Subject: Waist-assist exoskeleton for warehouse lifting

Hello,

We are a small metalworking and sewing shop that makes back supports and sells them through safety-equipment dealers. Logistics customers now ask for an unpowered waist-assist exoskeleton with load slings. It should help people rise from a bend and carry the box they are lifting. We expect to build 200 a year.

The box is a 20 kg crate, held by its two end grips, whose rims are up to 25 mm thick. At least 80% of its weight should bypass the shoulders and go to the hips. Help at each hip should grow to about 18 N m at full bend, and the hip must be able to bend 110°. Between lifts people walk, climb and squat. They need a walking setting, chosen by hand in gloves, in which each leg swings freely 15° back and 110° forward.

Wearers are 155 to 185 cm tall and share units between shifts, so it must adjust. The whole thing should weigh no more than 4.5 kg. Standing, and leaving aside the slings, nothing may stick out more than 55 mm beyond the belt at the hip, or it catches on racking. Warehouses are dusty and wearers sweat. It should last 200,000 bends, about two years of shifts.

Dealers demonstrate from the boot of a car, so the leg units must come off the back frame without tools.

Parts and labour must stay under €900, so that dealers can sell at about €2,400. At this volume we cannot pay for moulds or press tools, and one fitter assembles each unit alone at a bench.

Please send us a design that we can build.

Regards,
Head of product

**Design reasoning**

## What the crate and the spring ask for

The crate puts 100 N on each hook; I double that for a brisk pick-up. Full bend asks for 18 N m at each hip. At a shell 262 mm below the hip, that presses on the thigh with about 67 N (17.6 / 0.262).

The rest is a matter of room: 55 mm beyond the belt for everything at the hip.

## Where to put the energy

| Choice | Taken | Weighed against it |
|---|---|---|
| Spring | Compression spring along the thigh | Torsion spring on the hip axis: 5.6 mm wire at 1,000 MPa needs about 13 coils of 36 mm diameter, 74 mm long. Too wide. |
| Link from hip to spring | Thin polymer cords on a 16 mm radius | Steel rope with fivefold safety is about 3 mm thick; at 25 diameters it wants a 75 mm drum. |
| Crate's path | Struts over the shoulders | Slings sewn to the vest: light, but the shoulders carry everything. |
| Strut's foot | In line with the waist rod | On the back plate, nearer the spine: 30 N m would twist the plate's arm by about 3° and drop the sling by over 10 mm. |

## A spring pack that fits the thigh

The spring is a standard die spring, 25 mm across, 127 mm free and fitted at 112.5 mm, with 25.9 N/mm. The cost limit decides this: a catalogue spring needs no special winding.

- Preload: 14.5 mm × 25.9 = 376 N, or 6.0 N m at 16 mm.
- Stroke over 100°: 1.745 × 16 = 27.9 mm.
- End of travel, at 110° with 100° sprung: 42.4 mm × 25.9 = 1,098 N, or 17.6 N m.
- With 9 mm of preload and a stroke over 120°, the same spring would give only 36.9 mm × 25.9 = 956 N at 110°, or 15.3 N m.

Two endless loops of 1.2 mm UHMWPE cord give four legs of 275 N each, 15% of the cord's 1.8 kN. The drum is 27 cord diameters across. A stop pin in an arc slot holds the preload and ends the travel.

## Help when bending, nothing when walking

A sliding 6 mm steel dog locks the pulley to the seat, the part that carries the waist rod. The torque reaches it about 19.5 mm from the axis, so it sees 900 N. A friction clutch at 16 mm radius with a coefficient of 0.2 would need 5.5 kN of clamping, too much for a finger.

Drawn back 4 mm, the dog frees the pulley, which then turns with the thigh from 20° back to 135° forward. The spring stays captive in the thigh housing. With the dog in, the first 10° forward are free, so upright it touches neither flank and slides without load. A ball plunger holds either setting.

The housing turns on two sealed 6801 bearings, which keep out dust. The pulley needs only plain flanged bushes, because it turns on its sleeve only while the spring is at its preload.

## Carrying the crate past the shoulders

Each strut reaches over the shoulder, and the sling hangs from a bar in its tip. Upright, the sling leaves the bar 70° below level, so the frame takes 94 N down and 34 N forward.

- **Strut**, 16 × 1 mm tube: the worst case is a stoop of about 36° with the strut drawn up 30 mm for lifting, when the plumb sling pulls square to the 327 mm from post to bar. 100 N × 327 mm = 32.7 N m over 166 mm³ is about 197 MPa, and 394 MPa when brisk, against a yield of about 1,000 MPa once hardened and tempered to 36 HRC.
- **Wearer's back**: balancing the load about the hip takes about 75 N on each side upright, 400 mm up. A brisk lift from a 90° stoop takes about 280 N: (200 N × 0.64 m − 15 N m of spring help) / 0.4 m.
- **Waist rod**, 10 × 2 mm tube: about 26.5 N m at the upper socket. Over 85.5 mm³ that is 310 MPa upright. A stoop raises it to about 30 N m, or 350 MPa, and 700 MPa when brisk. Hardened and tempered to 36 HRC, it yields at about 1,000 MPa. That bears a brisk lift, but not 200,000 of them: see the weak spots.

A 10 mm bar of 7075 would reach 610 MPa when brisk, above its yield. A 12 mm bar would stay below yield at about 354 MPa (60 N m / 170 mm³), but not last 200,000 brisk lifts, for which 7075 is allowed 250 MPa. It also bends a fifth further and takes more room under the arm.

The hook is 1.5 mm spring strip with a 28 mm mouth. With the load in the middle of the bend, the section where the bend begins sees up to 100 N × 14.75 mm / 14.25 mm³ = 104 MPa, or twice that when brisk.

## Following the body

Hinges with fore-and-aft axes at both ends of the waist rod let the frame follow the hips and legs. Steel pins run in PTFE-lined bushes, and flats on the eyes act as stops.

The vest moves on its stays by 120 mm and the frame extends by 30 mm, both in 15 mm steps. Hip to shoulder therefore runs from about 478 to 628 mm. The thigh shell has three positions, 262 to 292 mm below the hip.

## Materials and processes at 200 a year

| Pieces | Material | Process and what it asks |
|---|---|---|
| Seats, lower links, sockets, outer cheeks | 7075-T6 | Milled; rounded inside corners |
| Holders, spring chambers, strut tips | 6061-T6 | Milled; pockets open to the cutter |
| Pulleys, mode knobs | 7075-T6 | Turned; the pulleys' notches then milled |
| Back plate; vest stays | 7075-T6 | Laser-cut flat; sawn bar |
| Strap plates | 5052-H32 | Laser-cut, one bend |
| Waist rods, struts | 42CrMo4 tube | Bent and drilled, then hardened and tempered |
| Upper links | 42CrMo4 | Milled, hardened in one batch with the rods, eyes then reamed; nickel-plated |
| Thigh rods | 6061-T6 bar | Bent soft, then aged |
| Hip shafts, dogs, hinge pins | 42CrMo4 | Turned; shafts and dogs ground |
| Hooks | 301 spring strip | Laser-cut, rolled |
| Covers, caps, thigh shells, belt mounts | PA12 | Powder-printed; no moulds |
| Vest, belt, straps | Foam, fabric, webbing | Cut and sewn; belt pads cut by knife round a template |

Bearings, bushes, springs, cords, index plungers, lock pins, buckles and screws are bought. There is no wiring; the cords inside the hips are the only cables.

## One fitter, no loaded spring

1. Screw the holders to the back plate; join links, sockets and waist rods and slide them in.
2. Screw on the vest, then fit the struts and upper slings.
3. Pin the cords to the guide rod and pass spring and liner over them. Hang their other ends on the pulley, slide it into the seat and press in the shaft.
4. Lay hub and spring pack in the chamber slack, screw on the outer cheek, then run up the preload nut.
5. Add cover, cap, belt, thigh rod, shell and straps.
6. Push each leg unit onto its waist rod's link and lock it with a ball pin.
7. Thread the lower slings with their hooks and hand loops.

For new cords, the pin in the guide rod is driven out and the hub stays whole.

## Check against the brief

| Target | Verdict |
|---|---|
| 20 kg crate | Carried on paper, but brisk lifting counts on hardened struts; to be tested |
| Rims up to 25 mm | Met: 28 mm mouth |
| 80% of the crate past the shoulders | 94% by sling angle (sin 70°), but only with the struts drawn up; how much of that the vest takes back onto the shoulders isn't shown, and is to be tested on wearers |
| About 18 N m per hip | Met on paper: 17.6 N m at 110°, before friction (42.4 mm × 25.9 N/mm × 16 mm). To be tested |
| 110° of bend | Only just, on paper: 10° free plus 100° sprung give 110°, with nothing to spare if the housing hangs a little forward when its wearer stands; deep bends to be tried |
| Walking swing, 15° back and 110° forward | Met: 20° and 135°, with the hooks held forward, clear of the thighs |
| Setting chosen in gloves | To be tested |
| 155 to 185 cm | Missed between shifts: I take hip to shoulder as 500 to 590 mm, inside the range, but only 30 mm of it is set by hand; vest height and thigh length need a hex key, which is slow. Their screws must give way to locks set by hand. Still to be worked out are a lock on the stays that holds the vest to the frame, and one on the thigh rod that doesn't chafe the thigh. Girths to be tried |
| 4.5 kg | Met on paper: the parts add up to about 3.95 kg, steel upper links included; to be weighed |
| 55 mm beyond the belt | Met: about 46 mm, at the lower socket |
| 200,000 bends | Missed on paper if every lift is brisk: the waist rods then need 138% of their fatigue strength, and must become 12 mm tube. The steel upper links last, with 87% used; they and the rest to be tested |
| Dust and sweat | Sealed bearings, mostly anodised, plated or painted metal; to be tested |
| Legs off without tools | Met: one ball pin each side |
| No moulds or press tools | Met: a strip-steel cutting die for the belt pads would be a press tool, so they are cut by knife round a template, at more labour |
| €900 | Not shown: parts and labour must be priced before release, hardening and hand-set locks included; the die spring and printed plastics help |

**Weak spots.** Unhardened, the strut would yield at about 420 MPa. That leaves only 7% in hand when the crate is snatched from a stoop, and it could kink and drop it. The struts are therefore hardened like the waist rods (1,000 / 394 = 2.5 times), and must be tried for warping in their posts. The upper link's eye is one fatigue risk: I estimate about 220 MPa in a 45° stoop and 440 MPa in brisk lifts, where 7075 is allowed 250 MPa. The upper links are therefore of the same hardened steel, 0.17 kg heavier in all. It is about 1,100 MPa strong and, milled and plated, should bear about ±330 MPa for 200,000 bends. Brisk lifts swing the eye by ±220 MPa about a mean of 220, which uses 220 / 330 + 220 / 1,100 = 87%; a fatigue test must confirm it. The waist rods are the other: brisk lifts swing them by ±350 MPa about a mean of 350, and 350 / 330 + 350 / 1,100 = 138%. They must become 12 × 2 mm tube, where 60 N m over 136 mm³ is 441 MPa, or 87% again. That adds about 0.06 kg in all and takes more room under the arm; sockets 1 mm thicker all round then stand about 47 mm beyond the belt. The wearer must draw the struts up 30 mm before lifting, and gets no help in the first 10° of bend. These last two buy a slim frame and a walking setting that shifts without load, but both stay open. Struts left down lie on the shoulder pads, and the crate then loads the shoulders. The buyer must be asked whether wearers can be relied on to raise them, and whether help may start at 10°.

**Open points.** The model that follows doesn't have the hand-set locks or the thicker waist rods and their sockets yet.

- Release waits for the hand-set locks, the thicker waist rods, the struts' trial for warping, the fatigue test of upper links and waist rods, the deep bends, the costing, the buyer's answers and the other tests in the table.
- The pad template can follow, before sewing starts.

design.py (build123d, millimetres) builds the pieces and their assembly, and ends with product, the parts list, where each made piece names the folder of its shop programs. Its other words: bodies: what moves as one, the first standing still; joins: how the copies of a body hold; cables: drawn only; order: each copy with the way it comes from, and how far; show: about six seconds of the product at work; stands: false if it is held, hung or bolted down; slings: cloth or cord fast to two bodies; in_place: wound, tied or threaded where it sits; yearly: how many are made in a year; spec: the ratings, loads, sizes and flows of such a product. Part 1 of 4:

FILE: design.py
"""Passive waist-assist exoskeleton with load slings. The wearer faces -y; the left side, at +x, is drawn and the right one mirrors it."""

import functools
import math

from build123d import *


# ---- Axes and links
HIP_X, HIP_Z = 184, 300  # middle of the hip unit, on the hip axis
NECK_X = 2  # plane of the seat's fork and the lower hinge, outside HIP_X
LOWER_HINGE_Z, SOCKET_LEAN = 75, 2  # A2 above the hip axis; the socket on it leans outward
UPPER_X, UPPER_Z = 140, 672  # A1
SHELL_X, SHELL_Y, SHELL_Z = 75, -80, 38  # A5, at the middle of the shell
UPPER_RANGE, LOWER_RANGE, IDLE_RANGE, FLEX, SHELL_TILT = (-15, 15), (-10, 25), (-20, 135), 100, 15
PITCH, HEIGHT_STEPS, THIGH_STEPS, VEST_STEPS = 15, 2, 2, 8  # of all adjusting holes; steps of the frame's height, the thigh's length and the vest on the frame
PLAY, RUN, PRINTED, LEAD = 0.1, 0.04, 0.5, 0.4  # sliding and running fits; play in printed bores; lead-in chamfers
PRESS, PIN_PRESS, TIGHT_SEAT = 0.02, 0.03, 0.01  # undersize reamers for ground pins; lands of pins and shafts; bearing journals k5

# ---- Hub. x runs outward from HIP_X; angles count from straight up toward the back
HUB_R, HALF = 21, 15  # discs and cheeks; half the section of the thigh housing
INNER_CHEEK, OUTER_CHEEK = (-HALF, -9), (10, 12.5)
SEAT_FACES, PULLEY_FACES, END_PLAY = (-8, 9.5), (-4.5, 6.2), 0.2
SEAT_GAP = (PULLEY_FACES[0] - END_PLAY, PULLEY_FACES[1] + END_PLAY)  # the seat straddles the pulley
ROPE_R, ROPE_D, ROPE_GROOVE = 16, 1.2, 5.2  # two loops: four legs side by side about x = 0, on a drum of 27 times their diameter
ANCHOR_AT, ANCHOR_R, ROPE_PIN_D, ROPE_PINS_L = 3, 18.3, 3, (10, 8)  # the loops hang on a pin in the pulley and one in the guide rod
ANCHOR_END = 5.6  # the upper pin's notch is blind in the outer flange
SHAFT_COLLAR, SHAFT_LANDS, JOURNAL_D, SHAFT_ENDS, SHAFT_TAPS = 14.8, (13, 12.5), 12, (-15.5, 15.5), (10, 10.5)  # collar, and a land for each wall of the seat
BEARING_D, BEARING_W, BEARING_RINGS = 21, 5, (14.9, 15.5)  # a sealed 6801 in each cheek
CHEEK_LIP, CHEEK_BOSS, CHEEK_TOP = 18.5, 25, 16
SHIM_D, SHIM_T = 15, 0.5
SLEEVE_D, SLEEVE_BORE, SLEEVE_EDGE = 15, 12.6, 0.2  # props the seat's walls apart while the shaft is pressed in
BUSH_D, BUSH_L, BUSH_FLANGE, BUSH_T, BUSH_SUNK = 17, 5, 23, 1, 0.9  # the pulley turns on two in free mode; their flanges keep it off the walls
BUSH_RECESS = BUSH_FLANGE + 0.6
STOP_R, STOP_AT, STOP_D, STOP_X, STOP_SLOT = 17, 220, 4, (-HALF, 13), 4.2  # stop pin, fixed in the cheeks; its slot begins past the fully wound rope
DOG_X, DOG_AT, DOG_D, DOG_TIP, DOG_END, DOG_FLAT, DOG_TRAVEL = 3.3, 45, 6, 18, 54, 2, 4  # along the dog, from the hip axis
DOG_DRIVE, DOG_NECK, DOG_RELIEF, DOG_KEY, DOG_KEY_D, DOG_KEY_L = 23, 47, (3, 1.5), 31, 3, 12
DOG_NOSE, DOG_ROOT, FREE_FLEX = 0.5, 0.5, 10  # lead-in and root radius of its flats; the leg swings so far forward before the dog drives
DOG_BOSS, DOG_BOSS_SIDES, NOTCH_R, NOTCH_RELIEF, NOTCH_CORNER = 45, (-7, 12.5), 15.5, 22, 3
DETENT_D, DETENT_BALL, DETENT_L, DETENT_STROKE, DETENT_AT = 6, 3.5, 14, 1, 39.5  # ball plunger M6, behind the dog
VEE_DEEP, VEE_SLOPE, VEE_ROOT = 1.2, 30, 1.5  # its two grooves meet, so that the dog snaps to one end or the other
KNOB_D, KNOB_WAIST, KNOB_L = 12, 8, 14
BRIDGE_R, BRIDGE_AT, BRIDGE_SPAN, BRIDGE_FLOOR = 26, 20, 68, 21.5  # the seat's bridge over the pulley
NECK_T, NECK_W, NECK_TOP, FORK_FLOOR, FORK_BACK = 15, 22, 59, 28, 4  # the fork is open in front
LOCK_Z, LOCK_D, LOCK_GRIP, LOCK_TIP, LOCK_HEAD, LOCK_HEAD_H = 43, 5, 15, 4, 13, 3.5  # quick-release pin
LOCK_COLLAR, LOCK_COLLAR_H, PULL_WIRE, PULL_RING = 11, 2.5, 1.5, (22, 24)  # its pull ring lies folded back on the seat
LOCK_BOSS, LOCK_BOSS_H, LOCK_WELL = 12, 4, 8
EDGE, CORNER = 0.8, 4.5  # chamfer of the housing; inside corners of milled outlines

# ---- Thigh housing. z runs up from the hip axis; the spring stands ROPE_R behind it
CHAMBER_TOP, CHAMBER_END, CHAMBER_BORE = (-38, -20), -225, 26  # top at the front and at the back
HORN = ((19.5, -11), (25.5, -15))  # keeps fingers from where the rope runs onto the pulley; its top falls away from the dog's boss
BULKHEAD, BULKHEAD_STEP, BULKHEAD_HALF = (-52, -63), 6, 12.5  # ends of its high and its low step
WELL_END, WELL_L, WELL_CORNER, ROPE_SLOT = -212, 10, 3.5, 6
CHEEK_SCREW_Z, CHEEK_TAP, DOWEL_Z, DOWEL_D, DOWEL_L = (-39, -36), 9.5, (-47, -22), 4, 10  # in front of the rope and behind it
EAR_SCREW_Z, EAR_SCREW_Y, EAR_TAP = -44, 7, 11
COVER_SCREW_Z, COVER_SCREW_Y = (-57, -218.5), 7.5
GROOVES, GROOVE_D, GROOVE_DEEP = (-80, -88, -96), 3, 0.5
LUG_TOP, LUG_L, LUG_Y, LUG_SCREWS = -161, 17, -8, (-198, -198 - PITCH)
COVER_R, COVER_RIM, COVER_FACE, COVER_NECK, COVER_RAMP = 22.5, 10, 15.5, 14.2, (-53, -68)
COVER_EDGES, COVER_PLAY = (3, 1.5, 6), 0.35  # radii at head, neck and stem
CAP_D, CAP_T, CAP_TOP, CAP_BOSS, CAP_DISH = 30, 2.2, 18.7, 14, (18, 15, 0.6)  # the dish round its screw: rim, floor, depth
SPRING_D, SPRING_BORE, SPRING_FREE, SPRING_FITTED, SPRING_RATE = 25, 13, 127, 112.5, 25.9  # die spring ISO 10243, medium; 376 to 1,098 N
LINER_D, LINER_L, LINER_NOSE, LINER_NOSE_L, LINER_FLANGE_T = 12.5, 83.3, 18, 2, 4
GUIDE_D, GUIDE_L, GUIDE_FOOT, GUIDE_PLAY = 9, 90, -209, 0.4
GUIDE_FORK, GUIDE_FORK_L, GUIDE_PIN = 3.2, 11, 6  # the fork for the loops, and its pin below the top
STEM_D, STEM_L, STEM_RELIEF, STEM_FLATS = 6, 30.5, (4.5, 2), (4, 3)  # the rod's threaded foot, with flats to hold it by
DISC_T, DISC_SPIGOT, BUFFER_CORD = 3, 6, 1.5  # the nut lets all the preload off for fitting, and takes up 3 of the rope's stretch
SPRING_TOP = BULKHEAD[1] - LINER_NOSE_L - LINER_FLANGE_T
SPRING_FOOT = SPRING_TOP - SPRING_FITTED
STROKE = math.radians(FLEX) * ROPE_R
EAR_T, EAR_H, EAR_FRONT, EAR_BEND, EAR_ANGLE, EAR_R, EAR_L, EAR_BAR = 2.5, 52, 1.5, 33, 10, 3, 20, 6  # strap plate

# ---- Fit hinges and rods
ROD_D, ROD_WALL, WAIST_BEND, THIGH_BEND = 10, 2, 45, 25
ROD_KNEE, ROD_FLANK, ROD_RISE = 88, (166, 75, 553), 74  # corners of the waist rod: above A2, at the flank, below A1
PIN_D, PIN_HEAD, PIN_HEAD_T, PIN_END, CLIP_GROOVE, CLIP_T, CLIP_D = 8, 11, 1.5, 2.2, 6, 0.7, 12
PIN_CENTRE = (2, 2.5, 5)  # centre hole in the pin's head: across, deep, mouth
EYE_R, EYE_L, EYE_BORE, EYE_STOP, EYE_FACET, EYE_NECK = 9.5, 14, 10, 9, 5.5, 10.5  # the lower eye is flush with the socket's fork
EYE_BLEND, EYE_ROOT = 8, 3  # radii from the eye into the tongue's faces and into its edges
UPPER_EYE_R = 12  # the upper eye carries the strut's moment
LOCK_HOLE, PLUNGER_HOLE = 5.2, 4.1  # in the tongues, which their own edges locate, so that lock pin and plunger go in freely
HINGE_BUSH_L, HINGE_BUSH_FLANGE, HINGE_BUSH_T = 7.5, 15, 1
TONGUE_T, UPPER_TONGUE_T = 5.5, 7
SOCKET_R, SOCKET_WAIST, SOCKET_L, SOCKET_FORK, SOCKET_STEP, SOCKET_T, SOCKET_FLOOR = 9.5, 8, 48, 26.2, 18, 20, 17
SOCKET_SCREW, SET_SCREW = 37, (5, 5)  # takes up the rod's play, on the side that the springs put in compression
SOCKET_PIN, SOCKET_PIN_L = 23, 16  # crosses the rod near its end, on the neutral axis
HINGE_GAP = EYE_L + 2 * (HINGE_BUSH_T + PLAY)
THIGH_ROD_TOP, THIGH_ROD_TIP = LUG_TOP - 1, 12
SHELL_R, SHELL_T, SHELL_H, SHELL_SPAN, SHELL_GAP, SHELL_CORNER = 130, 3, 76, 55, 8.5, 11
SHELL_BAR, SHELL_SLOT, BOSS_D, BOSS_L, SPRING_PIN_D, TILT_PIN_L = 10, 3.5, 18, 29, 3, 16
CUSHION = (84, 66, 5)

# ---- Back frame
BACK_Y, VEST_T, VEST_Z = 121, 8, 660  # middle of the back pad, its thickness, and the origin of its pattern
PLATE_T, PLATE_Z = 6, 700  # the plate ties the two holders together and carries the vest; the struts' moment does not pass through it
PLATE_OUTLINE = ((22, -15), (40, -20), (58, -20), (126, 1), (154, 1), (154, 39), (126, 39), (108, 18), (58, 15), (40, 15), (22, 11))
PLATE_WINDOW, PLATE_WINDOW_W = ((66, -1), (102, 6)), 10  # lightens each arm
STAY_X, STAY_Z, STAY_W, STAY_T, STAY_END = 48, 690, 12, 5, 9  # two bars in the vest; set on them, its shoulders lie 478 to 628 above the hip axis
ANCHOR_W, ANCHOR_RAMP = 45, 3  # 50 webbing over each bar
HOLDER_X, HOLDER_FLANK, HOLDER_H, HOLDER_SCREW_X, HOLDER_SCREW_Z, FRAME_TAP = (-12, 14), 17, 40, 7.5, 13, 12
POST_Y, POST_W, POST_DEEP, POST_H, POST_BORE, POST_CORNERS = 37, 20, 22, 56, 16.2, (3, 8)  # the holder's post for the strut, right behind the link
POST_BOSS, POST_BOSS_W = 16.5, 14  # takes the strut's plunger, on the inner side of the post
PLUNGER_D, PLUNGER_PIN, PLUNGER_HEX, PLUNGER_STEM, PLUNGER_KNOB = 8, 4, (10, 4), (9, 8), (17, 7)
PLUNGER_Z = PLATE_Z + HOLDER_H / 2
TONGUE_SHORT = 3  # let right out, the upper link ends so far inside the holder; pushed right in, it clears the bend of the lowered strut
UPPER_TONGUE, HEIGHT_GROOVE = PLATE_Z + HOLDER_H + HEIGHT_STEPS * PITCH - TONGUE_SHORT - UPPER_Z, 1.8
CREST_X, CREST_Z, SLOPE, SHOULDER_R, SHOULDER_FLAT = 140, 902, 18, 85, 60  # the shoulder's crest slopes outward
STRUT_D, STRUT_WALL, STRUT_BEND = 16, 1, 50
STRUT_STEPS = range(-HEIGHT_STEPS, VEST_STEPS + 1)  # its holes: it goes down as far as the vest does
STRUT_LIFT = HEIGHT_STEPS * PITCH  # stowed, it lies on the shoulder pad; for lifting it is drawn up by this, of which the crate's sag takes 10
STRUT_KNEE_Y, STRUT_DROOP, STRUT_NOSE, TIP_TILT = -40, 5, 36, 8  # it reaches past the crest, so that the sling hangs from it, clear of the pad
TIP_W, TIP_T, TIP_L, TIP_BAR, TIP_NECK, TIP_NOSE, TIP_ROOT = 35, 10, 13, 5, 7, 4, 2.5
TIP_SPIGOT_D, TIP_SPIGOT, TIP_BORE, TIP_PIN = STRUT_D - 2 * STRUT_WALL - 0.2, 16, 9, 8
PLUG_HEAD, PLUG_DEEP, PLUG_GRIP = 3, 11, 0.5  # closes the strut's foot; its thin ribs are so much wider than the bore, and bend back
PLUG_FLANGE = 19  # meets the post when the strut is drawn right up

# ---- Harness
WEB, BAR, SLOT = 1.2, 3.6, 8  # webbing, the bars that it runs round, and slots that it rises through
WIDE, NARROW, CHEST, KEEPER = 38, 25, 20, 15  # widths of webbing
TIGHT, LAYER, OVERLAP, TACKED = 1.5 * WEB, WEB + 0.05, 38, 14  # tightest fold; one layer on another; a box-stitched end; an end with two bar tacks
HAIRPIN, END_STOP = 2 * TIGHT + WEB + 0.1, 12  # between the layers of a spare end; its tip is folded back and bar-tacked
RISE = (BAR + WEB) / 2 + 0.05 + LAYER  # a bar lies so far above the run of its strap
CLOTH = 0.5  # nylon on the outside of the foam pads, and mesh toward the wearer
BINDING_LIP, VEST_BINDING, BELT_BINDING = 0.6, 13, 4
SEAM_X, SEAM_ENDS, SEAM_W, SEAM_DEEP = 34, (16, 180), 0.9, 0.3  # two stitch lines down the back pad, from binding to binding
# Half pattern of the vest, from the lower edge round the wing and the shoulder strap to the neck
VEST_EDGE = [(0, 8), (28, 5), (61, -7), (100, -33), (134, -58), (162, -85), (192, -112), (222, -136), (246, -141), (264, -124), (261, -96), (235, -67), (200, -42),
             (172, -23), (153, -4), (144, 20), (146, 60), (155, 136), (164, 191), (171, 228), (178, 269), (187, 318), (197, 369), (209, 406), (232, 449), (255, 487),
             (281, 537), (305, 582), (323, 621), (328, 647), (320, 665), (303, 671), (287, 664), (274, 650), (257, 625), (228, 576), (202, 533), (176, 490),
             (156, 454), (142, 426), (134, 393), (124, 345), (111, 303), (96, 268), (81, 239), (63, 215), (44, 198), (24, 190), (0, 189)]
WING_FOLDS = ((112, -6, -42, 48, 22), (164, -67, 11, 56, 22), (221, -100, -24, 20, 40))  # x, y, heading, angle, radius
WING_STRAP, WING_HEADING, SIDE_STRAP_Z = (240, -108), -36, 578
STRAP_X, STRAP_Z, STRAP_TILT, RING_BAR = 106, 780, 5, 18  # the shoulder strap at the chest
CROSS_DOWN, CROSS_L, BROW_AT, BROW_X = 50, 50, 25, -2  # two bands cross its webbing: below the chest strap, and so many degrees down the front of the shoulder
LADDER_KNEES = (9, 70)  # the webbing turns outward above the ladder lock, and upward again below the chest strap
LADDER_X, LADDER_Z, LADDER_TILT, LADDER_TOP, LADDER_TAB, TAIL_END = 81, 638, -2, 11, 19, (105, 523)
SLING_LIFT, SLING_OFF, SLING_PITCH, SLING_TURN, SLING_TILT, SLING_DROP = 10, 66, 3, 52, 15, 66  # the upper sling hangs free, in front of all that is sewn to the vest
SLING_STEEP, SLING_NECK = 70, 14  # it leaves the strut's bar so many degrees below level, and turns inward under its eye
SLING_KNEE, SLING_TWIST, SLING_LEAN = 32, 112, 27  # the lower sling twists in one long fold
SLING_SPARE, SLING_BAND, CHEST_SPARE, CHEST_BAND = (70, 26, 70), 48, (66, 22), 47  # where spare ends double back, and where their elastic keepers sit
SLIDER_L, SLIDER_WEB, RING_D, RING_L, RAIL = 15, 6, 32, 26, 2.5
CHEST_BUCKLE_X, CHEST_BUCKLE, STRAP_BUCKLE, BELT_BUCKLE, BUCKLE_T = -19, 58, 58, 82, 8.5
HOOK_X, HOOK_Y, HOOK_Z, HOOK_W, HOOK_T = 214, -80, 351, 38, 1.5
HOOK_SHANK, HOOK_R, HOOK_TURN, HOOK_LEG, HOOK_FLARE, HOOK_BAR = 71, 14, 170, 10, 38, 6
LOOP_DOWN, LOOP_W, LOOP_SPAN, LOOP_OUT, LOOP_HAND = 28, 20, 22, 23, 78  # elastic, 180 round when slack
BELT_X, BELT_Z, BELT_LEAN, BELT_T, BELT_FLAT, BELT_R = 151.5, 347, 5, 6, 30, 92.5  # pads and webbing lie in flats and rolled bends
BELT_SPARE = (45, 80, 14)  # each end runs on so many degrees round the hip, at this radius, and so far straight: the belt lets out to 1,250
BELT_FLOAT = 2  # the webbing is tacked to the pad at the mount only, and stands off its ends, which slip behind the buckles: it draws in from 915 to 760
BELT_EDGE = [(0, -142), (18, -135), (26, -115), (26, -85), (28, -60), (40, -46), (65, -40), (105, -33), (150, -27), (178, -21), (187, -11), (187, 10), (178, 20),
             (150, 31), (105, 46), (55, 55), (0, 58)]  # half pattern, with the hip flap
FLAP_FOLD = (-80, 25, 30)  # start, angle, radius
MOUNT_T, MOUNT_W, MOUNT_H, MOUNT_SLOT, MOUNT_R, MOUNT_BOSS = 6, 60, 54, 19, 13, 15
MOUNT_HUB, STUD_D, STUD_HEAD, STUD_HEAD_T, STUD_THREAD, STUD_KEY, THRUST_D, THRUST_T = 6, 8, 15, 1.5, 9, (4, 4), 12, 1
THIGH_LOOP = ((-61, 72), (-10, 102))  # the flat of the thigh strap that takes the leg strap, from the shell's boss
THIGH_SPARE, THIGH_BAND = (0, 80, 2), 54  # the empty cuff is drawn in to 360; its spare end, folded on that flat, lets it out to 620
CUFF_SLIDER = (9, 8, 4)  # from the shell's edge, long, wall
LEG_Y, LEG_PITCH, LEG_CORNERS, LEG_KNEE = 112, 19, ((90, 226), (24, 144), (23, 97)), 73  # the leg strap's arc round the seat, and where it turns down to the cuff
LEG_RADII = (27, 100, 90, 36, 10)  # behind the hip, at the three corners and at the cuff
LEG_BAND, LEG_SPARE = 27, 70  # below the second corner, its spare end runs through a keeper and hangs behind it
LEG_PAD_W, LEG_PAD_T = 41, 3

CLEAR, CORE = {3: 3.4, 4: 4.5, 6: 6.4}, {3: 2.5, 4: 3.3, 5: 4.2, 6: 5}  # clearance holes and tap drills
BUTTON_HEAD = {3: (5.7, 1.65, 2), 4: (7.6, 2.2, 2.5)}  # ISO 7380: across, high, key
SUNK_HEAD = {3: (6.7, 2), 4: (9, 2.5)}  # ISO 10642: across, key
LOCK_NUT = (10, 5.2, 1.8)  # ISO 7040 M6: flats, hexagon, collar
INSERT = (4, 4)  # heat-set, M3: across and long
UP = (Align.CENTER, Align.CENTER, Align.MIN)
DOWN = (Align.CENTER, Align.CENTER, Align.MAX)
EX, EY, EZ = Vector(1, 0, 0), Vector(0, 1, 0), Vector(0, 0, 1)


# ---- Places
def polar(radius, angle, side=0):
    """(y, z) of a point on a ray from the hip axis, or so far to the side of it."""
    a = math.radians(angle)
    return radius * math.sin(a) + side * math.cos(a), radius * math.cos(a) - side * math.sin(a)


def spot(place, x=0, y=0, z=0):
    return (place * Pos(x, y, z)).position


def way(place, x=0, y=0, z=0):
    return spot(place, x, y, z) - place.position


def facing(origin, along, normal):
    """A place with y along a strap and z square to it."""
    return Plane(origin, x_dir=Vector(along).cross(normal), z_dir=normal).location


def flip(v):
    return Vector(-v.X, v.Y, v.Z)


def other(place):
    """The place on the right side, for a piece that is mirrored about its own YZ plane."""
    plane = Plane(place)
    return Plane(flip(plane.origin), x_dir=-flip(plane.x_dir), z_dir=flip(plane.z_dir)).location


def both(piece, *places, turn=Rot()):
    """Copies on the left, then on the right. turn: for a piece whose plane of symmetry is another."""
    return [p * piece for p in places] + [other(p) * turn * piece for p in places]


OUTWARD, INWARD, REARWARD, FORWARD = Rot(0, 90, 0), Rot(0, -90, 0), Rot(-90, 0, 0), Rot(90, 0, 0)  # where a piece's z points
ABOUT, OVER = Rot(0, 0, 180), Rot(0, 180, 0)
VEST_OUT, BELT_OUT = VEST_T / 2 + CLOTH, BELT_T / 2 + CLOTH  # from the middle of the foam to the outside of its fabric
STAY_Y = BACK_Y + VEST_OUT
PLATE_Y = STAY_Y + STAY_T + WEB
UPPER_Y = PLATE_Y + PLATE_T + (NECK_W + PLAY) / 2
HIP = Pos(HIP_X, 0, HIP_Z)
SPRING = HIP * Pos(0, ROPE_R, 0)
GUIDE = SPRING * Pos(0, 0, GUIDE_FOOT)
DOG = Pos(DOG_X, 0, 0) * Rot(-DOG_AT, 0, 0)  # in the hub: z along the dog
ANCHOR = polar(ANCHOR_R, ANCHOR_AT)  # in the hub
LOWER_HINGE = HIP * Pos(NECK_X, 0, LOWER_HINGE_Z)
UPPER_HINGE = Pos(UPPER_X, UPPER_Y, UPPER_Z) * OVER
SOCKETS = (LOWER_HINGE * Rot(0, SOCKET_LEAN, 0), UPPER_HINGE)
HOLDER = Pos(UPPER_X, PLATE_Y + PLATE_T, PLUNGER_Z)
SHOULDER = Pos(CREST_X, 0, CREST_Z) * Rot(0, SLOPE, 0)
POST_PLACE = HOLDER * Pos(0, POST_Y, 0)
CREST_Y = BACK_Y - SHOULDER_R - SHOULDER_FLAT  # front edge of the shoulder's flat
FRONT_Y = CREST_Y - SHOULDER_R - VEST_OUT
STRUT_Z = CREST_Z + (VEST_OUT + STRUT_D / 2) / math.cos(math.radians(SLOPE))
STRUT_KNEE = Pos(UPPER_X, STRUT_KNEE_Y, STRUT_Z) * Rot(0, TIP_TILT, 0)
TIP = STRUT_KNEE * Rot(STRUT_DROOP, 0, 0) * Pos(0, -STRUT_NOSE, 0)
THIGH_ROD = HIP * Pos(-HALF / 2, LUG_Y, 0)
SHELL = Pos(SHELL_X, SHELL_Y, SHELL_Z)
BELT = Pos(BELT_X, 0, BELT_Z) * Rot(0, -BELT_LEAN, 0) * Plane((0, 0, 0), x_dir=-EY, z_dir=-EX).location
STUD = HIP * Pos(SHAFT_ENDS[0] - THRUST_T, 0, 0) * OUTWARD


# ---- Sheet that is cut flat and shaped: pads, webbing, hooks and strap plates
class Fold:
    """A rolled bend of a flat pattern. It starts at the line through (x, y) square to heading, and turns toward the pattern's +z if angle is positive; radius is that of the middle of the sheet."""

    def __init__(self, x, y, heading, angle, radius):
        self.frame = Pos(x, y) * Rot(0, 0, heading)
        self.heading, self.angle, self.radius = heading, angle, math.copysign(radius, angle)
        self.length = math.radians(angle) * self.radius
        self.start, self.way = Vector(x, y), Vector(1, 0).rotate(Axis.Z, heading)

    def past(self, point):
        return (point - self.start).dot(self.way)

    def line(self, run):
        return Plane(self.start + self.way * run, z_dir=self.way)

    def move(self, run):
        """Takes the line that lies run past the start to its place on the form."""
        return self.frame * Pos(0, 0, self.radius) * Rot(0, -math.degrees(run / self.radius), 0) * Pos(-run, 0, -self.radius) * self.frame.inverse()

    def ends(self, face, run):
        """Where that line meets the two edges of a face."""
        mid, side = self.start + self.way * run, Vector(0, 0, 1000).cross(self.way)
        points = [v.center() for v in face.vertices() if abs(self.past(v.center()) - run) < 1e-4]
        if len(points) < 2:
            points = [v.center() for e in face.intersect(Edge.make_line(mid - side, mid + side)) for v in e.vertices()]
        return min(points, key=side.dot), max(points, key=side.dot)


class Drape:
    """A flat pattern and the chains of folds that lead away from its base. place is where the base lies in the product."""

    def __init__(self, place, flat, thickness, *chains, tape=None):
        self.place, self.flat, self.thickness, self.chains, self.tape = place, flat, thickness, chains, tape

    def runs(self, point):
        """The folds on the way to a point, and how far into each it lies."""
        for fold in next((c for c in self.chains if c[0].past(point) > 0), ()):
            yield fold, max(min(fold.past(point), fold.length), 0)
            if fold.past(point) < fold.length:
                return

    def at(self, point):
        """Takes the pattern round a point to its folded place."""
        return math.prod((fold.move(run) for fold, run in self.runs(point)), start=Location())

    def stretched(self, point, gap):
        """Where a point lies in the pattern of a layer that is gap further out on the bends."""
        return sum((fold.way * gap * run / fold.radius for fold, run in self.runs(point)), point)

    def solid(self):
        half, base, parts = Vector(0, 0, self.thickness / 2), self.flat, []

        def plate(face):
            return Solid.extrude(Pos(-half) * face, half * 2)

        for chain in self.chains:
            rest, base = base.split(chain[0].line(0), Keep.BOTH)
            place = Location()
            for fold in chain:
                if fold is not chain[0]:
                    rest, flat = rest.split(fold.line(0), Keep.BOTH)
                    parts.append(place * plate(flat))
                rest, zone = rest.split(fold.line(fold.length), Keep.BOTH)
                count = 5 + round(fold.length / 8)
                ends = [(run := fold.length * k / count, *fold.ends(zone, run)) for k in range(count + 1)]
                ribs = [place * fold.move(run) * Wire.make_polygon([a - half, b - half, b + half, a + half]) for run, a, b in ends]
                if all(((p - q).cross(fold.way)).length < 1e-4 for row in ends for p, q in zip(row[1:], ends[0][1:])):  # straight edges, square to the fold
                    parts.append(Solid.revolve(Face(ribs[0]), abs(fold.angle), Axis((0, 0, fold.radius), (0, -fold.angle, 0)).located(place * fold.frame)))
                else:
                    parts.append(Solid.make_loft(ribs))
                place = place * fold.move(fold.length)
            parts.append(place * plate(rest))
        return plate(base).fuse(*parts, glue=True, tol=1e-4)


def band(width, across, *route, thickness=WEB):
    """Webbing along a route of corners. A corner is a point, or (point, radius), or (point, radius, the way across the strap from there on)."""
    corners = [(*c, None)[:3] if isinstance(c, tuple) else (c, TIGHT, None) for c in route]
    spans = []
    for (a, radius, turned), (b, *_) in zip(corners, corners[1:]):
        across = across if turned is None else turned
        spans.append((a, b, radius, across.cross(b - a).normalized()))
    start = place = facing(spans[0][0], spans[0][1] - spans[0][0], spans[0][3])

    def flatten(point):
        return spot(place.inverse(), *point)

    folds, curves, come = [], [], EY
    for a, b, radius, normal in spans[1:]:
        corner, lean = flatten(a), flatten(a + normal) - flatten(a)
        if lean.Z > 1 - 1e-9:  # a curve in the plane of the strap
            go = (flatten(b) - corner).normalized()
            back = radius * math.tan(math.radians(come.get_angle(go)) / 2)
            entry, leave = corner - come * back, corner + go * back
        else:
            side = -1 if lean.dot(come) > 0 else 1
            square, angle = Vector(lean.X, lean.Y).normalized() * -side, math.acos(lean.Z)
            back = radius * math.tan(angle / 2)
            entry = corner - come * (back / come.dot(square))
            folds.append(Fold(entry.X, entry.Y, math.degrees(math.atan2(square.Y, square.X)), side * math.degrees(angle), radius))
            place = place * folds[-1].move(folds[-1].length)
            go = (flatten(b) - flatten(a)).normalized()
            leave = flatten(a) + go * (back / go.dot(square))
        if (leave - entry).cross(come).length + go.cross(come).length > 1e-4:
            curves.append((entry, come, leave, go))
        come = go
    edges, ends = [], []
    for half in (-width / 2, width / 2):
        last = first = Vector(half, 0)
        for entry, before, leave, after in curves:
            a, b = (Vector(*tuple(p + d.cross(EZ) * half)[:2]) for p, d in ((entry, before), (leave, after)))
            edges += [Edge.make_line(last, a), Edge.make_spline([a, b], [before, after])]
            last = b
        ends.append((first, Vector(*tuple(flatten(spans[-1][1]) + come.cross(EZ) * half)[:2])))
        edges.append(Edge.make_line(last, ends[-1][1]))
    return Drape(start, Face(Wire(edges + [Edge.make_line(a, b) for a, b in zip(*ends)])), thickness, folds, tape=width if thickness == WEB else None)


def round_bar(bar, tail, long=BAR, thick=BAR):
    """Corners of a strap that comes along the bar's y, goes round it and lies back on itself."""
    y, z = (long + WEB) / 2 + 0.05, (thick + WEB) / 2 + 0.05
    return [spot(bar, 0, *p) for p in ((y, -z - LAYER), (y, z), (-y, z), (-y, -z), (-y - tail, -z))]


def through(bar):
    """Corners of a strap in an adjuster, up to where its spare end begins."""
    return round_bar(bar, 0)[:-1]


def tail_of(bar):
    """The place of that spare end: y along it, z away from the strap's run."""
    return bar * Pos(0, 0, LAYER - RISE) * ABOUT


def spare(place, *turns):
    """Corners of a spare end that lies along y and doubles back at each turn. The last layer is its sewn stop, which no adjuster lets through."""
    corners = [spot(place, 0, y, (k + up) * HAIRPIN) for k, y in enumerate(turns) for up in (0, 1)]
    return [*corners, corners[-1] + way(place, 0, END_STOP * (-1) ** len(turns))]


def meeting(line, face):
    """Where the y of one place runs into the face of another."""
    return Axis(line.position, way(line, 0, 1)).intersect(Plane(face)).center()


def bridge(place, width, length, span, rise, ramp):
    """Webbing along y that lies on a face at both ends and rises over something between them."""
    half = [(length / 2, 0), (span / 2 + ramp, 0), (span / 2, rise)]
    return band(width, way(place, 1), *[spot(place, 0, y, z) for y, z in [(-y, z) for y, z in half] + half[::-1]])


def pattern(half):
    """The left half of a flat pattern with a smooth edge through points."""
    with BuildSketch() as sketch:
        with BuildLine():
            Spline(*half, tangents=((1, 0), (-1, 0)), tangent_scalars=(1, 1))
            Line(half[-1], half[0])
        make_face()
    return sketch.face()


def facing_cloth(pad, half, side=1):
    """The fabric on the outside of a foam pad, whose pattern is longer round each bend, or with side -1 its lining, whose pattern is shorter."""
    gap = side * (pad.thickness + CLOTH) / 2
    chains = [[Fold(*tuple(pad.stretched(f.start, gap))[:2], f.heading, f.angle, f.radius + gap) for f in chain] for chain in pad.chains]
    return Drape(pad.place * Pos(0, 0, -gap), pattern([tuple(pad.stretched(Vector(p), gap))[:2] for p in half]), CLOTH, *chains)


def binding(pad, width, runs):
    """Tape of U section round the whole edge of a faced pad. Its lips follow the bends of the pad."""
    face, steps, ribs, marks = pad.thickness / 2 + CLOTH, 14, [], [k / 3 for k in range(4)]
    top = face + BINDING_LIP
    path = Wire(pad.flat.edges().filter_by(GeomType.LINE, reverse=True))
    for k in range(runs * steps + 1):
        point, inward = path @ (k / (runs * steps)), EZ.cross(path % (k / (runs * steps)))
        rows = [[point + inward * width * mark + EZ * z for mark in marks] for z in (top, face, -face, -top)] + [[point - inward * 0.7 * top]]
        a, b, c, d, (crown,) = ([spot(pad.at(p), *p) for p in row] for row in rows)
        lips = [Edge.make_spline(row, parameters=marks) for row in (a, b[::-1], c, d[::-1])]
        ends = [Edge.make_line(a[-1], b[-1]), Edge.make_line(b[0], c[0]), Edge.make_line(c[-1], d[-1]), Edge.make_three_point_arc(d[0], crown, a[0])]
        ribs.append(Wire([edge for pair in zip(lips, ends) for edge in pair]))
    lofts = [Solid.make_loft(ribs[k * steps:(k + 1) * steps + 1]) for k in range(runs)]
    skin = [face for loft in lofts for face in loft.faces() if len(face.edges()) == 4]
    return Solid(Shell([*skin, *[face.mirror(Plane.YZ) for face in skin]]))


def front(x, z, tilt, lift):
    """A place on the front of the shoulder strap: y runs up it, z stands off it."""
    return Pos(x, FRONT_Y - lift, z) * FORWARD * Rot(0, 0, -tilt)


def bar_of(length):
    """The outer bar of a buckle lies so far from its middle."""
    return (length - BAR) / 2


# The vest: half of its pattern, folded over the shoulder and forward at the wing
NAPE = Vector(CREST_X, CREST_Z - VEST_Z) - Vector(*polar(SHOULDER_R, SLOPE))
BROW = NAPE + Vector(*polar(SHOULDER_R * math.pi / 2 + SHOULDER_FLAT, SLOPE))
VEST = Drape(Pos(0, BACK_Y, VEST_Z) * FORWARD, pattern(VEST_EDGE), VEST_T,
             [Fold(p.X, p.Y, 90 - SLOPE, 90, SHOULDER_R) for p in (NAPE, BROW)], [Fold(*f) for f in WING_FOLDS])
STAY_HOLES = [(k - (VEST_STEPS + 1) / 2) * PITCH for k in range(VEST_STEPS + 2)]
STAY_L, STAY = 2 * (STAY_HOLES[-1] + STAY_END), facing((STAY_X, STAY_Y, STAY_Z - STAY_HOLES[0]), EX, EY)
ANCHOR_TAPE = bridge(STAY * Pos(0, 0, WEB / 2), STAY_L, ANCHOR_W, STAY_W + ANCHOR_RAMP, STAY_T, ANCHOR_RAMP)
ANCHOR_TAPE.flat = (ANCHOR_TAPE.flat - [Pos(x, ANCHOR_TAPE.flat.center().Y) * Circle(CLEAR[4] / 2) for x in STAY_HOLES]).face()
CHEST_LINE = front(STRAP_X, STRAP_Z, 0, WEB / 2 + LAYER + RISE)
D_RING, SLIDER = CHEST_LINE * Pos(RING_BAR, 0, 0) * Rot(0, 0, -90), CHEST_LINE * Pos(-RING_BAR, 0, 0) * Rot(0, 0, 90)
RING_TAB = band(CHEST, EZ, *round_bar(D_RING, TACKED)[::-1], *round_bar(SLIDER, TACKED))
CHEST_BAR = SLIDER * Pos(0, SLIDER_L, 0) * ABOUT * OVER
CHEST_BUCKLE_PLACE = Pos(CHEST_BUCKLE_X - STRAP_X, -2 * RISE, 0) * CHEST_LINE * Rot(0, 0, -90)
CHEST_ADJUST = CHEST_BUCKLE_PLACE * Pos(0, bar_of(CHEST_BUCKLE) - SLOT, 0) * ABOUT
LONG_CHEST_STRAP = band(CHEST, EZ, *round_bar(CHEST_BAR, TACKED)[::-1], *through(CHEST_ADJUST), *spare(tail_of(CHEST_ADJUST), *CHEST_SPARE))
SHORT_CHEST_STRAP = band(CHEST, EZ, *round_bar(other(CHEST_BAR), TACKED)[::-1], *round_bar(CHEST_BUCKLE_PLACE * Pos(0, -bar_of(CHEST_BUCKLE), 0), TACKED))
STRAP_LINE, SLING_LINE = (front(STRAP_X, STRAP_Z, STRAP_TILT, lift) for lift in (WEB / 2, SLING_LIFT))
LADDER = front(LADDER_X, LADDER_Z, LADDER_TILT, WEB / 2 + RISE)
LADDER_BAR = LADDER * Pos(0, LADDER_TOP, 0) * ABOUT
BROW_R = SHOULDER_R + VEST_OUT + WEB / 2
BROW_PLACE = SHOULDER * Pos(BROW_X, CREST_Y, -SHOULDER_R) * Rot(BROW_AT, 0, 0) * Pos(0, 0, BROW_R)
CROSS_BANDS = [bridge(place * Rot(0, 0, 90), KEEPER, CROSS_L, NARROW + 3, LAYER, 3.5) for place in (STRAP_LINE * Pos(0, -CROSS_DOWN, 0), BROW_PLACE)]


def ladder_strap():
    """Sewn down the middle of the shoulder strap; it carries the ladder lock in a box-stitched eye."""
    eye, knee = spot(LADDER_BAR, 0, -LADDER_KNEES[0], -RISE), spot(STRAP_LINE, 0, -LADDER_KNEES[1])
    chest, tail = meeting(STRAP_LINE, BROW_PLACE * OUTWARD), eye - EY * LAYER
    return band(NARROW, way(SHOULDER, 1), spot(BROW_PLACE, 0, KEEPER / 2), (meeting(BROW_PLACE, STRAP_LINE), BROW_R), (chest, 60), (knee, 40),
                (eye, 25, way(LADDER, 1)), *through(LADDER_BAR), (tail, 25), tail + (knee - eye).normalized() * (OVERLAP - LADDER_KNEES[0]))


def side_strap():
    """From the wing round the ribs, folded upward, and through the ladder lock."""
    wing = VEST.place * VEST.at(Vector(WING_STRAP)) * Pos(*WING_STRAP, -VEST_OUT - WEB / 2) * Rot(0, 0, WING_HEADING - 90)
    under = LADDER * Pos(0, SIDE_STRAP_Z - LADDER_Z, -RISE)
    step = 6  # between the two layers of the fold
    before = spot(under, step / math.sqrt(2), -step / math.sqrt(2), -step)
    ribs = wing.position + way(wing, 0, 1) * ((before.Y - wing.position.Y) / way(wing, 0, 1).Y)
    diagonal, turn = way(under, -1, 1), round_bar(LADDER, 30)
    end = Vector(TAIL_END[0], turn[4].Y, TAIL_END[1])
    tail = facing(end, end - turn[4], -EY)
    return band(NARROW, way(wing, -1), wing.position, (ribs, 6, diagonal), before, under.position, (turn[0], TIGHT, way(LADDER, -1)), *turn[1:4],
                (turn[4], 90, way(tail, 1)), *spare(tail, 0))


SLING_FALL = SLING_LINE * Pos(0, -SLING_OFF, 0) * Rot(-SLING_PITCH, 0, 0) * Pos(0, -SLING_TURN, 0)
ADJUSTER = SLING_FALL * Rot(0, 0, STRAP_TILT + SLING_TILT) * Pos(0, -SLING_DROP - LADDER_TOP, RISE)
HOOK = facing((HOOK_X, HOOK_Y, HOOK_Z), -EZ, -EX)


def upper_sling():
    """Its box-stitched eye turns on the strut's bar. From there it hangs past the shoulder and down the chest to the adjuster, and nothing ties it to the vest."""
    bar = TIP * Pos(0, -TIP_L, 0) * Rot(SLING_STEEP - STRUT_DROOP, 0, 0) * OVER
    tail, run = (bar * Pos(0, -SLING_NECK, -(TIP_BAR + WEB) / 2 - 0.05 - lift) for lift in (0, LAYER))
    (tuck, *eye), chest = round_bar(bar, 0, TIP_BAR, TIP_BAR)[-2::-1], meeting(SLING_LINE, run)
    return band(NARROW, way(TIP, 1), tail.position + (chest - run.position).normalized() * (OVERLAP - SLING_NECK), (tail.position, 60), tuck,
                *[(corner, TIP_BAR / 2 - 0.1) for corner in eye], (run.position, 60), (chest, 160), (spot(SLING_LINE, 0, -SLING_OFF), 80, way(SLING_LINE, 1)),
                (SLING_FALL.position, 90, way(ADJUSTER, 1)), *round_bar(ADJUSTER * Pos(0, LADDER_TOP, 0) * ABOUT, OVERLAP))


HOOK_EYE = HOOK * Pos(0, HOOK_BAR / 2, 0) * Rot(-SLING_LEAN, 0, 0) * OVER
HOOK_WRAP = round_bar(HOOK_EYE, TACKED, HOOK_BAR, 4.2)


def lower_sling():
    """From the adjuster to the hook, with a quarter twist. Its spare end hangs folded in a keeper, and lets the hook down by 160."""
    return band(NARROW, way(ADJUSTER, 1), *spare(tail_of(ADJUSTER), *SLING_SPARE)[::-1], *through(ADJUSTER)[::-1], (spot(ADJUSTER, 0, -SLING_KNEE, -RISE), 8),
                (HOOK_WRAP[0] + way(HOOK_EYE, 0, -SLING_TWIST), 4, EY), *HOOK_WRAP)


def hand_loop():
    """A ring of elastic webbing through the two slots of the hook, round the palm; its ends overlap on the hook's inner face."""
    ring, y, z = HOOK * Pos(0, LOOP_DOWN, 0) * Rot(0, 0, 90), LOOP_SPAN / 2, (HOOK_T + WEB) / 2 + 0.05
    half = [(y, z - HAIRPIN, TIGHT), (LOOP_HAND / 2, z - HAIRPIN, 9), (LOOP_HAND / 2, -LOOP_OUT, 9)]
    corners = [(3 - y, z, TIGHT), (y, z, TIGHT), *half, *[(-a, b, r) for a, b, r in half[::-1]], (-y, z + LAYER, TIGHT), (y - 3, z + LAYER, TIGHT)]
    return band(LOOP_W, EZ, *[(spot(ring, 0, a, b), r) for a, b, r in corners])


def rounded_strip(width, length, corner, *slots):
    """A strip along y with round corners; slots are (x, y, across, along)."""
    with BuildSketch() as strip:
        RectangleRounded(width, length, corner, align=(Align.CENTER, Align.MIN))
        for x, y, across, along in slots:
            with Locations((x, y)):
                if across == along:
                    Circle(across / 2, mode=Mode.SUBTRACT)
                else:
                    RectangleRounded(across, along, 1, mode=Mode.SUBTRACT)
    return strip.face()


HOOK_FOLDS = [Fold(0, HOOK_SHANK, 90, HOOK_TURN, HOOK_R + HOOK_T / 2)]
HOOK_FOLDS.append(Fold(0, HOOK_SHANK + HOOK_FOLDS[0].length + HOOK_LEG, 90, -HOOK_FLARE, 8.5 * HOOK_T))
HOOK_SHEET = Drape(HOOK, rounded_strip(HOOK_W, HOOK_FOLDS[1].start.Y + HOOK_FOLDS[1].length + 5, 4, (0, HOOK_BAR + 1.5, NARROW + 2, 3),
                                       *[(x * LOOP_SPAN / 2, LOOP_DOWN, 3, LOOP_W + 2) for x in (-1, 1)]), HOOK_T, HOOK_FOLDS)

# The belt: two equal halves
BELT_PAD = Drape(BELT, pattern(BELT_EDGE), BELT_T, [Fold(BELT_FLAT, 0, 0, 90, BELT_R)], [Fold(0, FLAP_FOLD[0], -90, *FLAP_FOLD[1:])])
BELT_LIFT = BELT_OUT + WEB / 2
BELT_Y = BELT_FLAT + BELT_FLOAT + BELT_R + BELT_LIFT
MOUNT = BELT * Pos(0, 0, -BELT_LIFT - WEB / 2 - 0.05) * OVER
BELT_BUCKLES = [facing((0, side * (BELT_Y + RISE), BELT_Z), EX, EY * side) for side in (-1, 1)]


def belt_strap():
    """From buckle to buckle, rising through the slots of the mount, beside which it is tacked to the pad. Both spare ends lie back on it."""
    radius, lean, (sweep_on, curl, straight) = BELT_R + BELT_LIFT, way(BELT, 0, 1), BELT_SPARE
    runs, tails = [], []
    for side, buckle in zip((1, -1), BELT_BUCKLES):
        bar, bend = buckle * Pos(0, bar_of(BELT_BUCKLE) - SLOT, 0) * ABOUT, BELT * Pos(side * (BELT_FLAT + BELT_FLOAT), 0, BELT_R)
        turned = bend * Rot(0, side * sweep_on, 0) * bend.inverse() * tail_of(bar)
        tail = facing(meeting(tail_of(bar), turned), way(turned, 0, 1), way(turned, 0, 0, 1))
        tails.append((tail.position, way(tail, -side), spare(tail, curl * math.tan(math.radians(sweep_on / 2)) + straight)))
        runs.append([spot(BELT, side * (MOUNT_SLOT - SLOT / 4), 0, -BELT_LIFT - MOUNT_T - LAYER - 0.05), spot(BELT, side * (MOUNT_SLOT + SLOT / 4), 0, -BELT_LIFT),
                     spot(BELT, side * BELT_Y, 0, -BELT_LIFT), *through(bar)])
    ahead, behind = runs[0][::-1], runs[1]
    (first, first_across, first_end), (last, last_across, last_end) = tails
    return band(WIDE, first_across, *first_end[::-1], (first, curl, EZ), *ahead[:4], (ahead[4], radius, lean), *ahead[5:],
                *behind[:2], (behind[2], radius, EZ), *behind[3:], (last, curl, last_across), *last_end)


# The thigh strap and the leg strap
EAR_FOLD = Fold(0, EAR_BEND - EAR_FRONT, 90, EAR_ANGLE, EAR_R + EAR_T / 2)
EAR_END = EAR_FOLD.start.Y + EAR_FOLD.length + EAR_L
EAR_HOLES = [(0, ROPE_R - EAR_FRONT + side * EAR_SCREW_Y, CLEAR[4], CLEAR[4])
             for side in (-1, 1)] + [(up * (EAR_SCREW_Z - COVER_SCREW_Z[0]), ROPE_R - EAR_FRONT + side * COVER_SCREW_Y, 6.5, 6.5) for side in (-1, 1)
                                     for up in (-1, 1)]
EAR_SHEET = Drape(HIP * facing((-HALF - EAR_T / 2, EAR_FRONT, EAR_SCREW_Z), EY, -EX),
                  rounded_strip(EAR_H, EAR_END, 5, (0, EAR_END - EAR_BAR - 1.75, WIDE + 2, 3.5), *EAR_HOLES), EAR_T, [EAR_FOLD])
EAR = EAR_SHEET.place * EAR_FOLD.move(EAR_FOLD.length) * Pos(0, EAR_END - EAR_BAR / 2, 0) * ABOUT * OVER
SHELL_CENTRE = Pos(0, SHELL_GAP + SHELL_R, 0)
SHELL_BAR_AT = SHELL_SPAN / 2 - math.degrees(SHELL_BAR / 2 / SHELL_R)
SHELL_BARS = [SHELL * SHELL_CENTRE * Rot(0, 0, side * SHELL_BAR_AT) * facing((0, SHELL_T / 2 - SHELL_R, 0), -EY, EX * -side) for side in (1, -1)]  # outer and inner
SHELL_RUN = (SHELL_BAR + WEB) / 2 + 0.05 + LAYER
THIGH_BUCKLE = SHELL_BARS[0] * Pos(0, -22 - bar_of(STRAP_BUCKLE), -SHELL_RUN - RISE) * ABOUT * OVER
SHORT_THIGH_STRAP = band(WIDE, EZ, *round_bar(SHELL_BARS[0], TACKED, SHELL_T, SHELL_BAR)[::-1], *round_bar(THIGH_BUCKLE * Pos(0, -bar_of(STRAP_BUCKLE), 0), TACKED))
LOOP_ENDS = [spot(SHELL, *p) for p in THIGH_LOOP]
LOOP_FLAT = facing(LOOP_ENDS[0], LOOP_ENDS[1] - LOOP_ENDS[0], EZ.cross(LOOP_ENDS[1] - LOOP_ENDS[0])) * Pos(0, 0, WEB)
LOOP_KNEE = spot(SHELL_BARS[1], 0, -SHELL_T, -SHELL_RUN)
LOOP_SIDE = facing(LOOP_KNEE, LOOP_ENDS[0] - LOOP_KNEE, (LOOP_ENDS[0] - LOOP_KNEE).cross(EZ))  # the inner run, z toward the thigh


def long_thigh_strap():
    """From the shell's inner slot round the thigh and through the buckle; the spare end is folded outside the leg strap's loop."""
    eye, sewn = round_bar(SHELL_BARS[1], 0, SHELL_T, SHELL_BAR)[:3], LOOP_SIDE * Pos(0, 0, LAYER)
    tuck = meeting(facing(eye[2], way(SHELL_BARS[1], 0, 0, 1), EZ), sewn)
    bar, stowed = THIGH_BUCKLE * Pos(0, bar_of(STRAP_BUCKLE) - SLOT, 0) * ABOUT, LOOP_FLAT * Pos(0, 0, LAYER) * ABOUT
    back = meeting(SHELL_BARS[0] * Pos(0, 0, -SHELL_RUN), LOOP_FLAT * Pos(0, 0, -WEB))
    return band(WIDE, EZ, tuck + way(sewn, 0, TACKED + 2), tuck, *eye[::-1], LOOP_KNEE, (LOOP_ENDS[0], 8), (back, 14), *through(bar),
                (meeting(tail_of(bar), stowed), 13), *spare(stowed, *[-y for y in THIGH_SPARE]))

LEG_FOOT = LOOP_FLAT * Pos(0, WIDE / 2 + 3, 0)
SEAT_PLANE = Plane(Pos(0, LEG_Y, HIP_Z + EAR_SCREW_Z) * Rot(90 - LEG_PITCH, 0, 0))  # behind the wearer's seat
LEG_TOP = Axis(spot(EAR, 0, 0, -RISE), way(EAR, 0, -1)).intersect(SEAT_PLANE).center()
LEG_WAY = [Axis((x, 0, z), EY).intersect(SEAT_PLANE).center() for x, z in LEG_CORNERS]
LEG_LINE = facing((LEG_WAY[0] + LEG_WAY[1]) / 2, LEG_WAY[1] - LEG_WAY[0], -SEAT_PLANE.z_dir)
LEG_BUCKLE = LEG_LINE * Pos(0, 0, RISE)
LEG_DROP = facing(LEG_WAY[1], LEG_WAY[2] - LEG_WAY[1], -SEAT_PLANE.z_dir)


def leg_arc(lift):
    """The five corners from hip to cuff with their radii, for a layer that lies so far behind the webbing."""
    knee = LEG_FOOT.position + EZ * (LEG_KNEE - SHELL_Z)
    backs = [way(EAR, 0, 0, 1), *[-SEAT_PLANE.z_dir] * 3, EX.cross(knee - LEG_WAY[2]).normalized(), way(LOOP_FLAT, 0, 0, 1)]
    return [(corner + (a + b) * (lift / (1 + a.dot(b))), radius + outside * lift)
            for corner, a, b, radius, outside in zip((LEG_TOP, *LEG_WAY, knee), backs, backs[1:], LEG_RADII, (1, 0, 0, 1, -1))]


def upper_leg_strap():
    top, arc, *_ = leg_arc(0)
    return band(WIDE, EZ, *round_bar(EAR, TACKED, EAR_BAR)[::-1], (*top, way(LEG_LINE, -1)), arc, *round_bar(LEG_BUCKLE * Pos(0, -bar_of(STRAP_BUCKLE), 0), TACKED))


def lower_leg_strap():
    """From its spare end through the buckle, forward under the seat, and down to a sewn loop round the thigh strap."""
    *_, arc, tuck, knee = leg_arc(0)
    tail, low, high = LEG_DROP * Pos(0, LEG_SPARE, LAYER), EZ * -(WIDE / 2 + TIGHT + WEB), EZ * (WIDE / 2 + 2)
    return band(WIDE, way(tail, 1), *spare(tail, 0)[::-1], (*leg_arc(LAYER)[2], way(LEG_LINE, 1)),
                *through(LEG_BUCKLE * Pos(0, bar_of(STRAP_BUCKLE) - SLOT, 0) * ABOUT)[::-1], arc, (*tuck, EX), (*knee, way(LOOP_FLAT, 0, 1)),
                LEG_FOOT.position + low, *[spot(LEG_FOOT, 0, 0, -HAIRPIN) + z for z in (low, high)])


def leg_pad():
    """One band of faced foam from the hip to the cuff, with webbing and buckle on its back. It is sewn to the upper strap; the lower one slides in its keeper."""
    lift = -(WEB + LEG_PAD_T) / 2
    top, *arcs, tuck, knee = leg_arc(lift)
    return band(LEG_PAD_W, EZ, spot(EAR, 0, -EAR_BAR, lift - RISE), (*top, way(LEG_LINE, -1)), *arcs, (*tuck, -EX), (*knee, way(LOOP_FLAT, 0, -1)),
                spot(LEG_FOOT, 0, 0, lift) + EZ * (WIDE / 2 + 1), thickness=LEG_PAD_T)


# ---- Features that several pieces share
def side_plane(x):
    """Sketch plane of the hip unit: y and z as seen from outside."""
    return Plane.YZ.offset(x)


def corner_at(sketch, *points):
    return [sketch.vertices().sort_by_distance(Vector(*p))[0] for p in points]


def rims(part, radius):
    """The two outermost round edges of that radius."""
    edges = part.edges().filter_by(GeomType.CIRCLE).filter_by(lambda e: abs(e.radius - radius) < 1e-4)
    ends = edges.group_by(Axis((0, 0, 0), edges[0].normal()))
    return ends[0] + ends[-1]


def rod(d, start, end, mode=Mode.ADD):
    """A round length of a turned piece, along z."""
    with Locations((0, 0, start)):
        Cylinder(d / 2, end - start, align=UP, mode=mode)


def holes_along_x(d, start, end, *points):
    with Locations(*[Pos(start, *p) * OUTWARD for p in points]):
        Cylinder(d / 2, end - start, align=UP, mode=Mode.SUBTRACT)


def tapped(d, depth):
    """A blind thread along z, with its tap drill half a diameter deeper."""
    Cylinder(d / 2, depth, align=UP, mode=Mode.SUBTRACT)
    Cylinder(CORE[d] / 2, depth + d / 2, align=UP, mode=Mode.SUBTRACT)


def p_outline(radius, half, end):
    """The hub's circle with the stem of the thigh housing behind it."""
    shoulder = Vector(ROPE_R + half, CHAMBER_TOP[1])
    tangent = math.degrees(math.atan2(shoulder.X, shoulder.Y) - math.acos(radius / shoulder.length))
    with BuildSketch() as outline:
        Circle(radius)
        Polygon((ROPE_R - half, 0), (ROPE_R - half, end), (shoulder.X, end), shoulder, polar(radius, tangent), align=None)
        fillet(corner_at(outline, shoulder), HUB_R)
        fillet(corner_at(outline, (ROPE_R - half, -radius)), CORNER + HUB_R - radius + 1.5)
    return outline.sketch


def stop_slot(start, end):
    """The way of the stop pin between two angles; its ends bear on the pin."""
    inset = math.degrees((STOP_SLOT - STOP_D - RUN) / 2 / STOP_R)
    with BuildSketch() as slot:
        SlotArc(Edge.make_three_point_arc(*[polar(STOP_R, STOP_AT + a) for a in (start + inset, (start + end) / 2, end - inset)]), STOP_SLOT)
    return slot.sketch


def groove_ways(x):
    """The three grooves round the housing, on the face at x and on its front and back."""
    reach = HALF + GROOVE_D / 2 - GROOVE_DEEP
    across = [Pos(math.copysign(reach, x), ROPE_R, z) * FORWARD for z in GROOVES]
    return across + [Pos(0, ROPE_R + side * reach, z) * OUTWARD for z in GROOVES for side in (-1, 1)]


EAR_SCREWS = [(ROPE_R + side * EAR_SCREW_Y, EAR_SCREW_Z) for side in (-1, 1)]
CHEEK_SCREWS, DOWELS = ([(ROPE_R + side * COVER_SCREW_Y, z) for side, z in zip((-1, 1), heights)] for heights in (CHEEK_SCREW_Z, DOWEL_Z))
DOWEL_X = OUTER_CHEEK[1] - DOWEL_L
COVER_SCREWS = [[(ROPE_R + side * COVER_SCREW_Y, z) for side in (-1, 1)] for z in COVER_SCREW_Z]
INSERT_X = (BULKHEAD_STEP, 0)
STOP_PIN = polar(STOP_R, STOP_AT)
DOG_KEY_AT = polar(DOG_KEY, DOG_AT, -DOG_FLAT - DOG_KEY_D / 2 - PLAY / 2)
DETENT_NOSE = (DOG_D - RUN) / 2 - VEE_DEEP + DETENT_BALL / 2 * (1 / math.cos(math.radians(VEE_SLOPE)) - 1)  # the ball's tip, from the dog's axis
DETENT = DOG * Pos(0, DETENT_NOSE + DETENT_STROKE, DETENT_AT) * FORWARD
BEARING_X = (INNER_CHEEK[1] - BEARING_W, SEAT_FACES[1] + SHIM_T)  # inner faces of the two bearings
CHEEK_FLOOR = BEARING_X[1] + BEARING_W + END_PLAY
WELLS = (BULKHEAD[1] - WELL_L / 2, WELL_END + WELL_L / 2)


def above_chamber():
    """What lies above the sloping top of the housing and its horn."""
    front, back = Vector(ROPE_R - HALF, CHAMBER_TOP[0]), Vector(ROPE_R + HALF, CHAMBER_TOP[1])
    root, (tip, heel) = front + (back - front) * ((HORN[0][0] - front.X) / (2 * HALF)), map(Vector, HORN)
    ends = front - (back - front), heel + (heel - tip) * 2
    with BuildSketch() as above:
        Polygon(ends[0], root, tip, ends[1], (ends[1].X, 2 * HUB_R), (ends[0].X, 2 * HUB_R), align=None)
        fillet(corner_at(above, root), CORNER)
        fillet(corner_at(above, tip), 2)
    return above.sketch
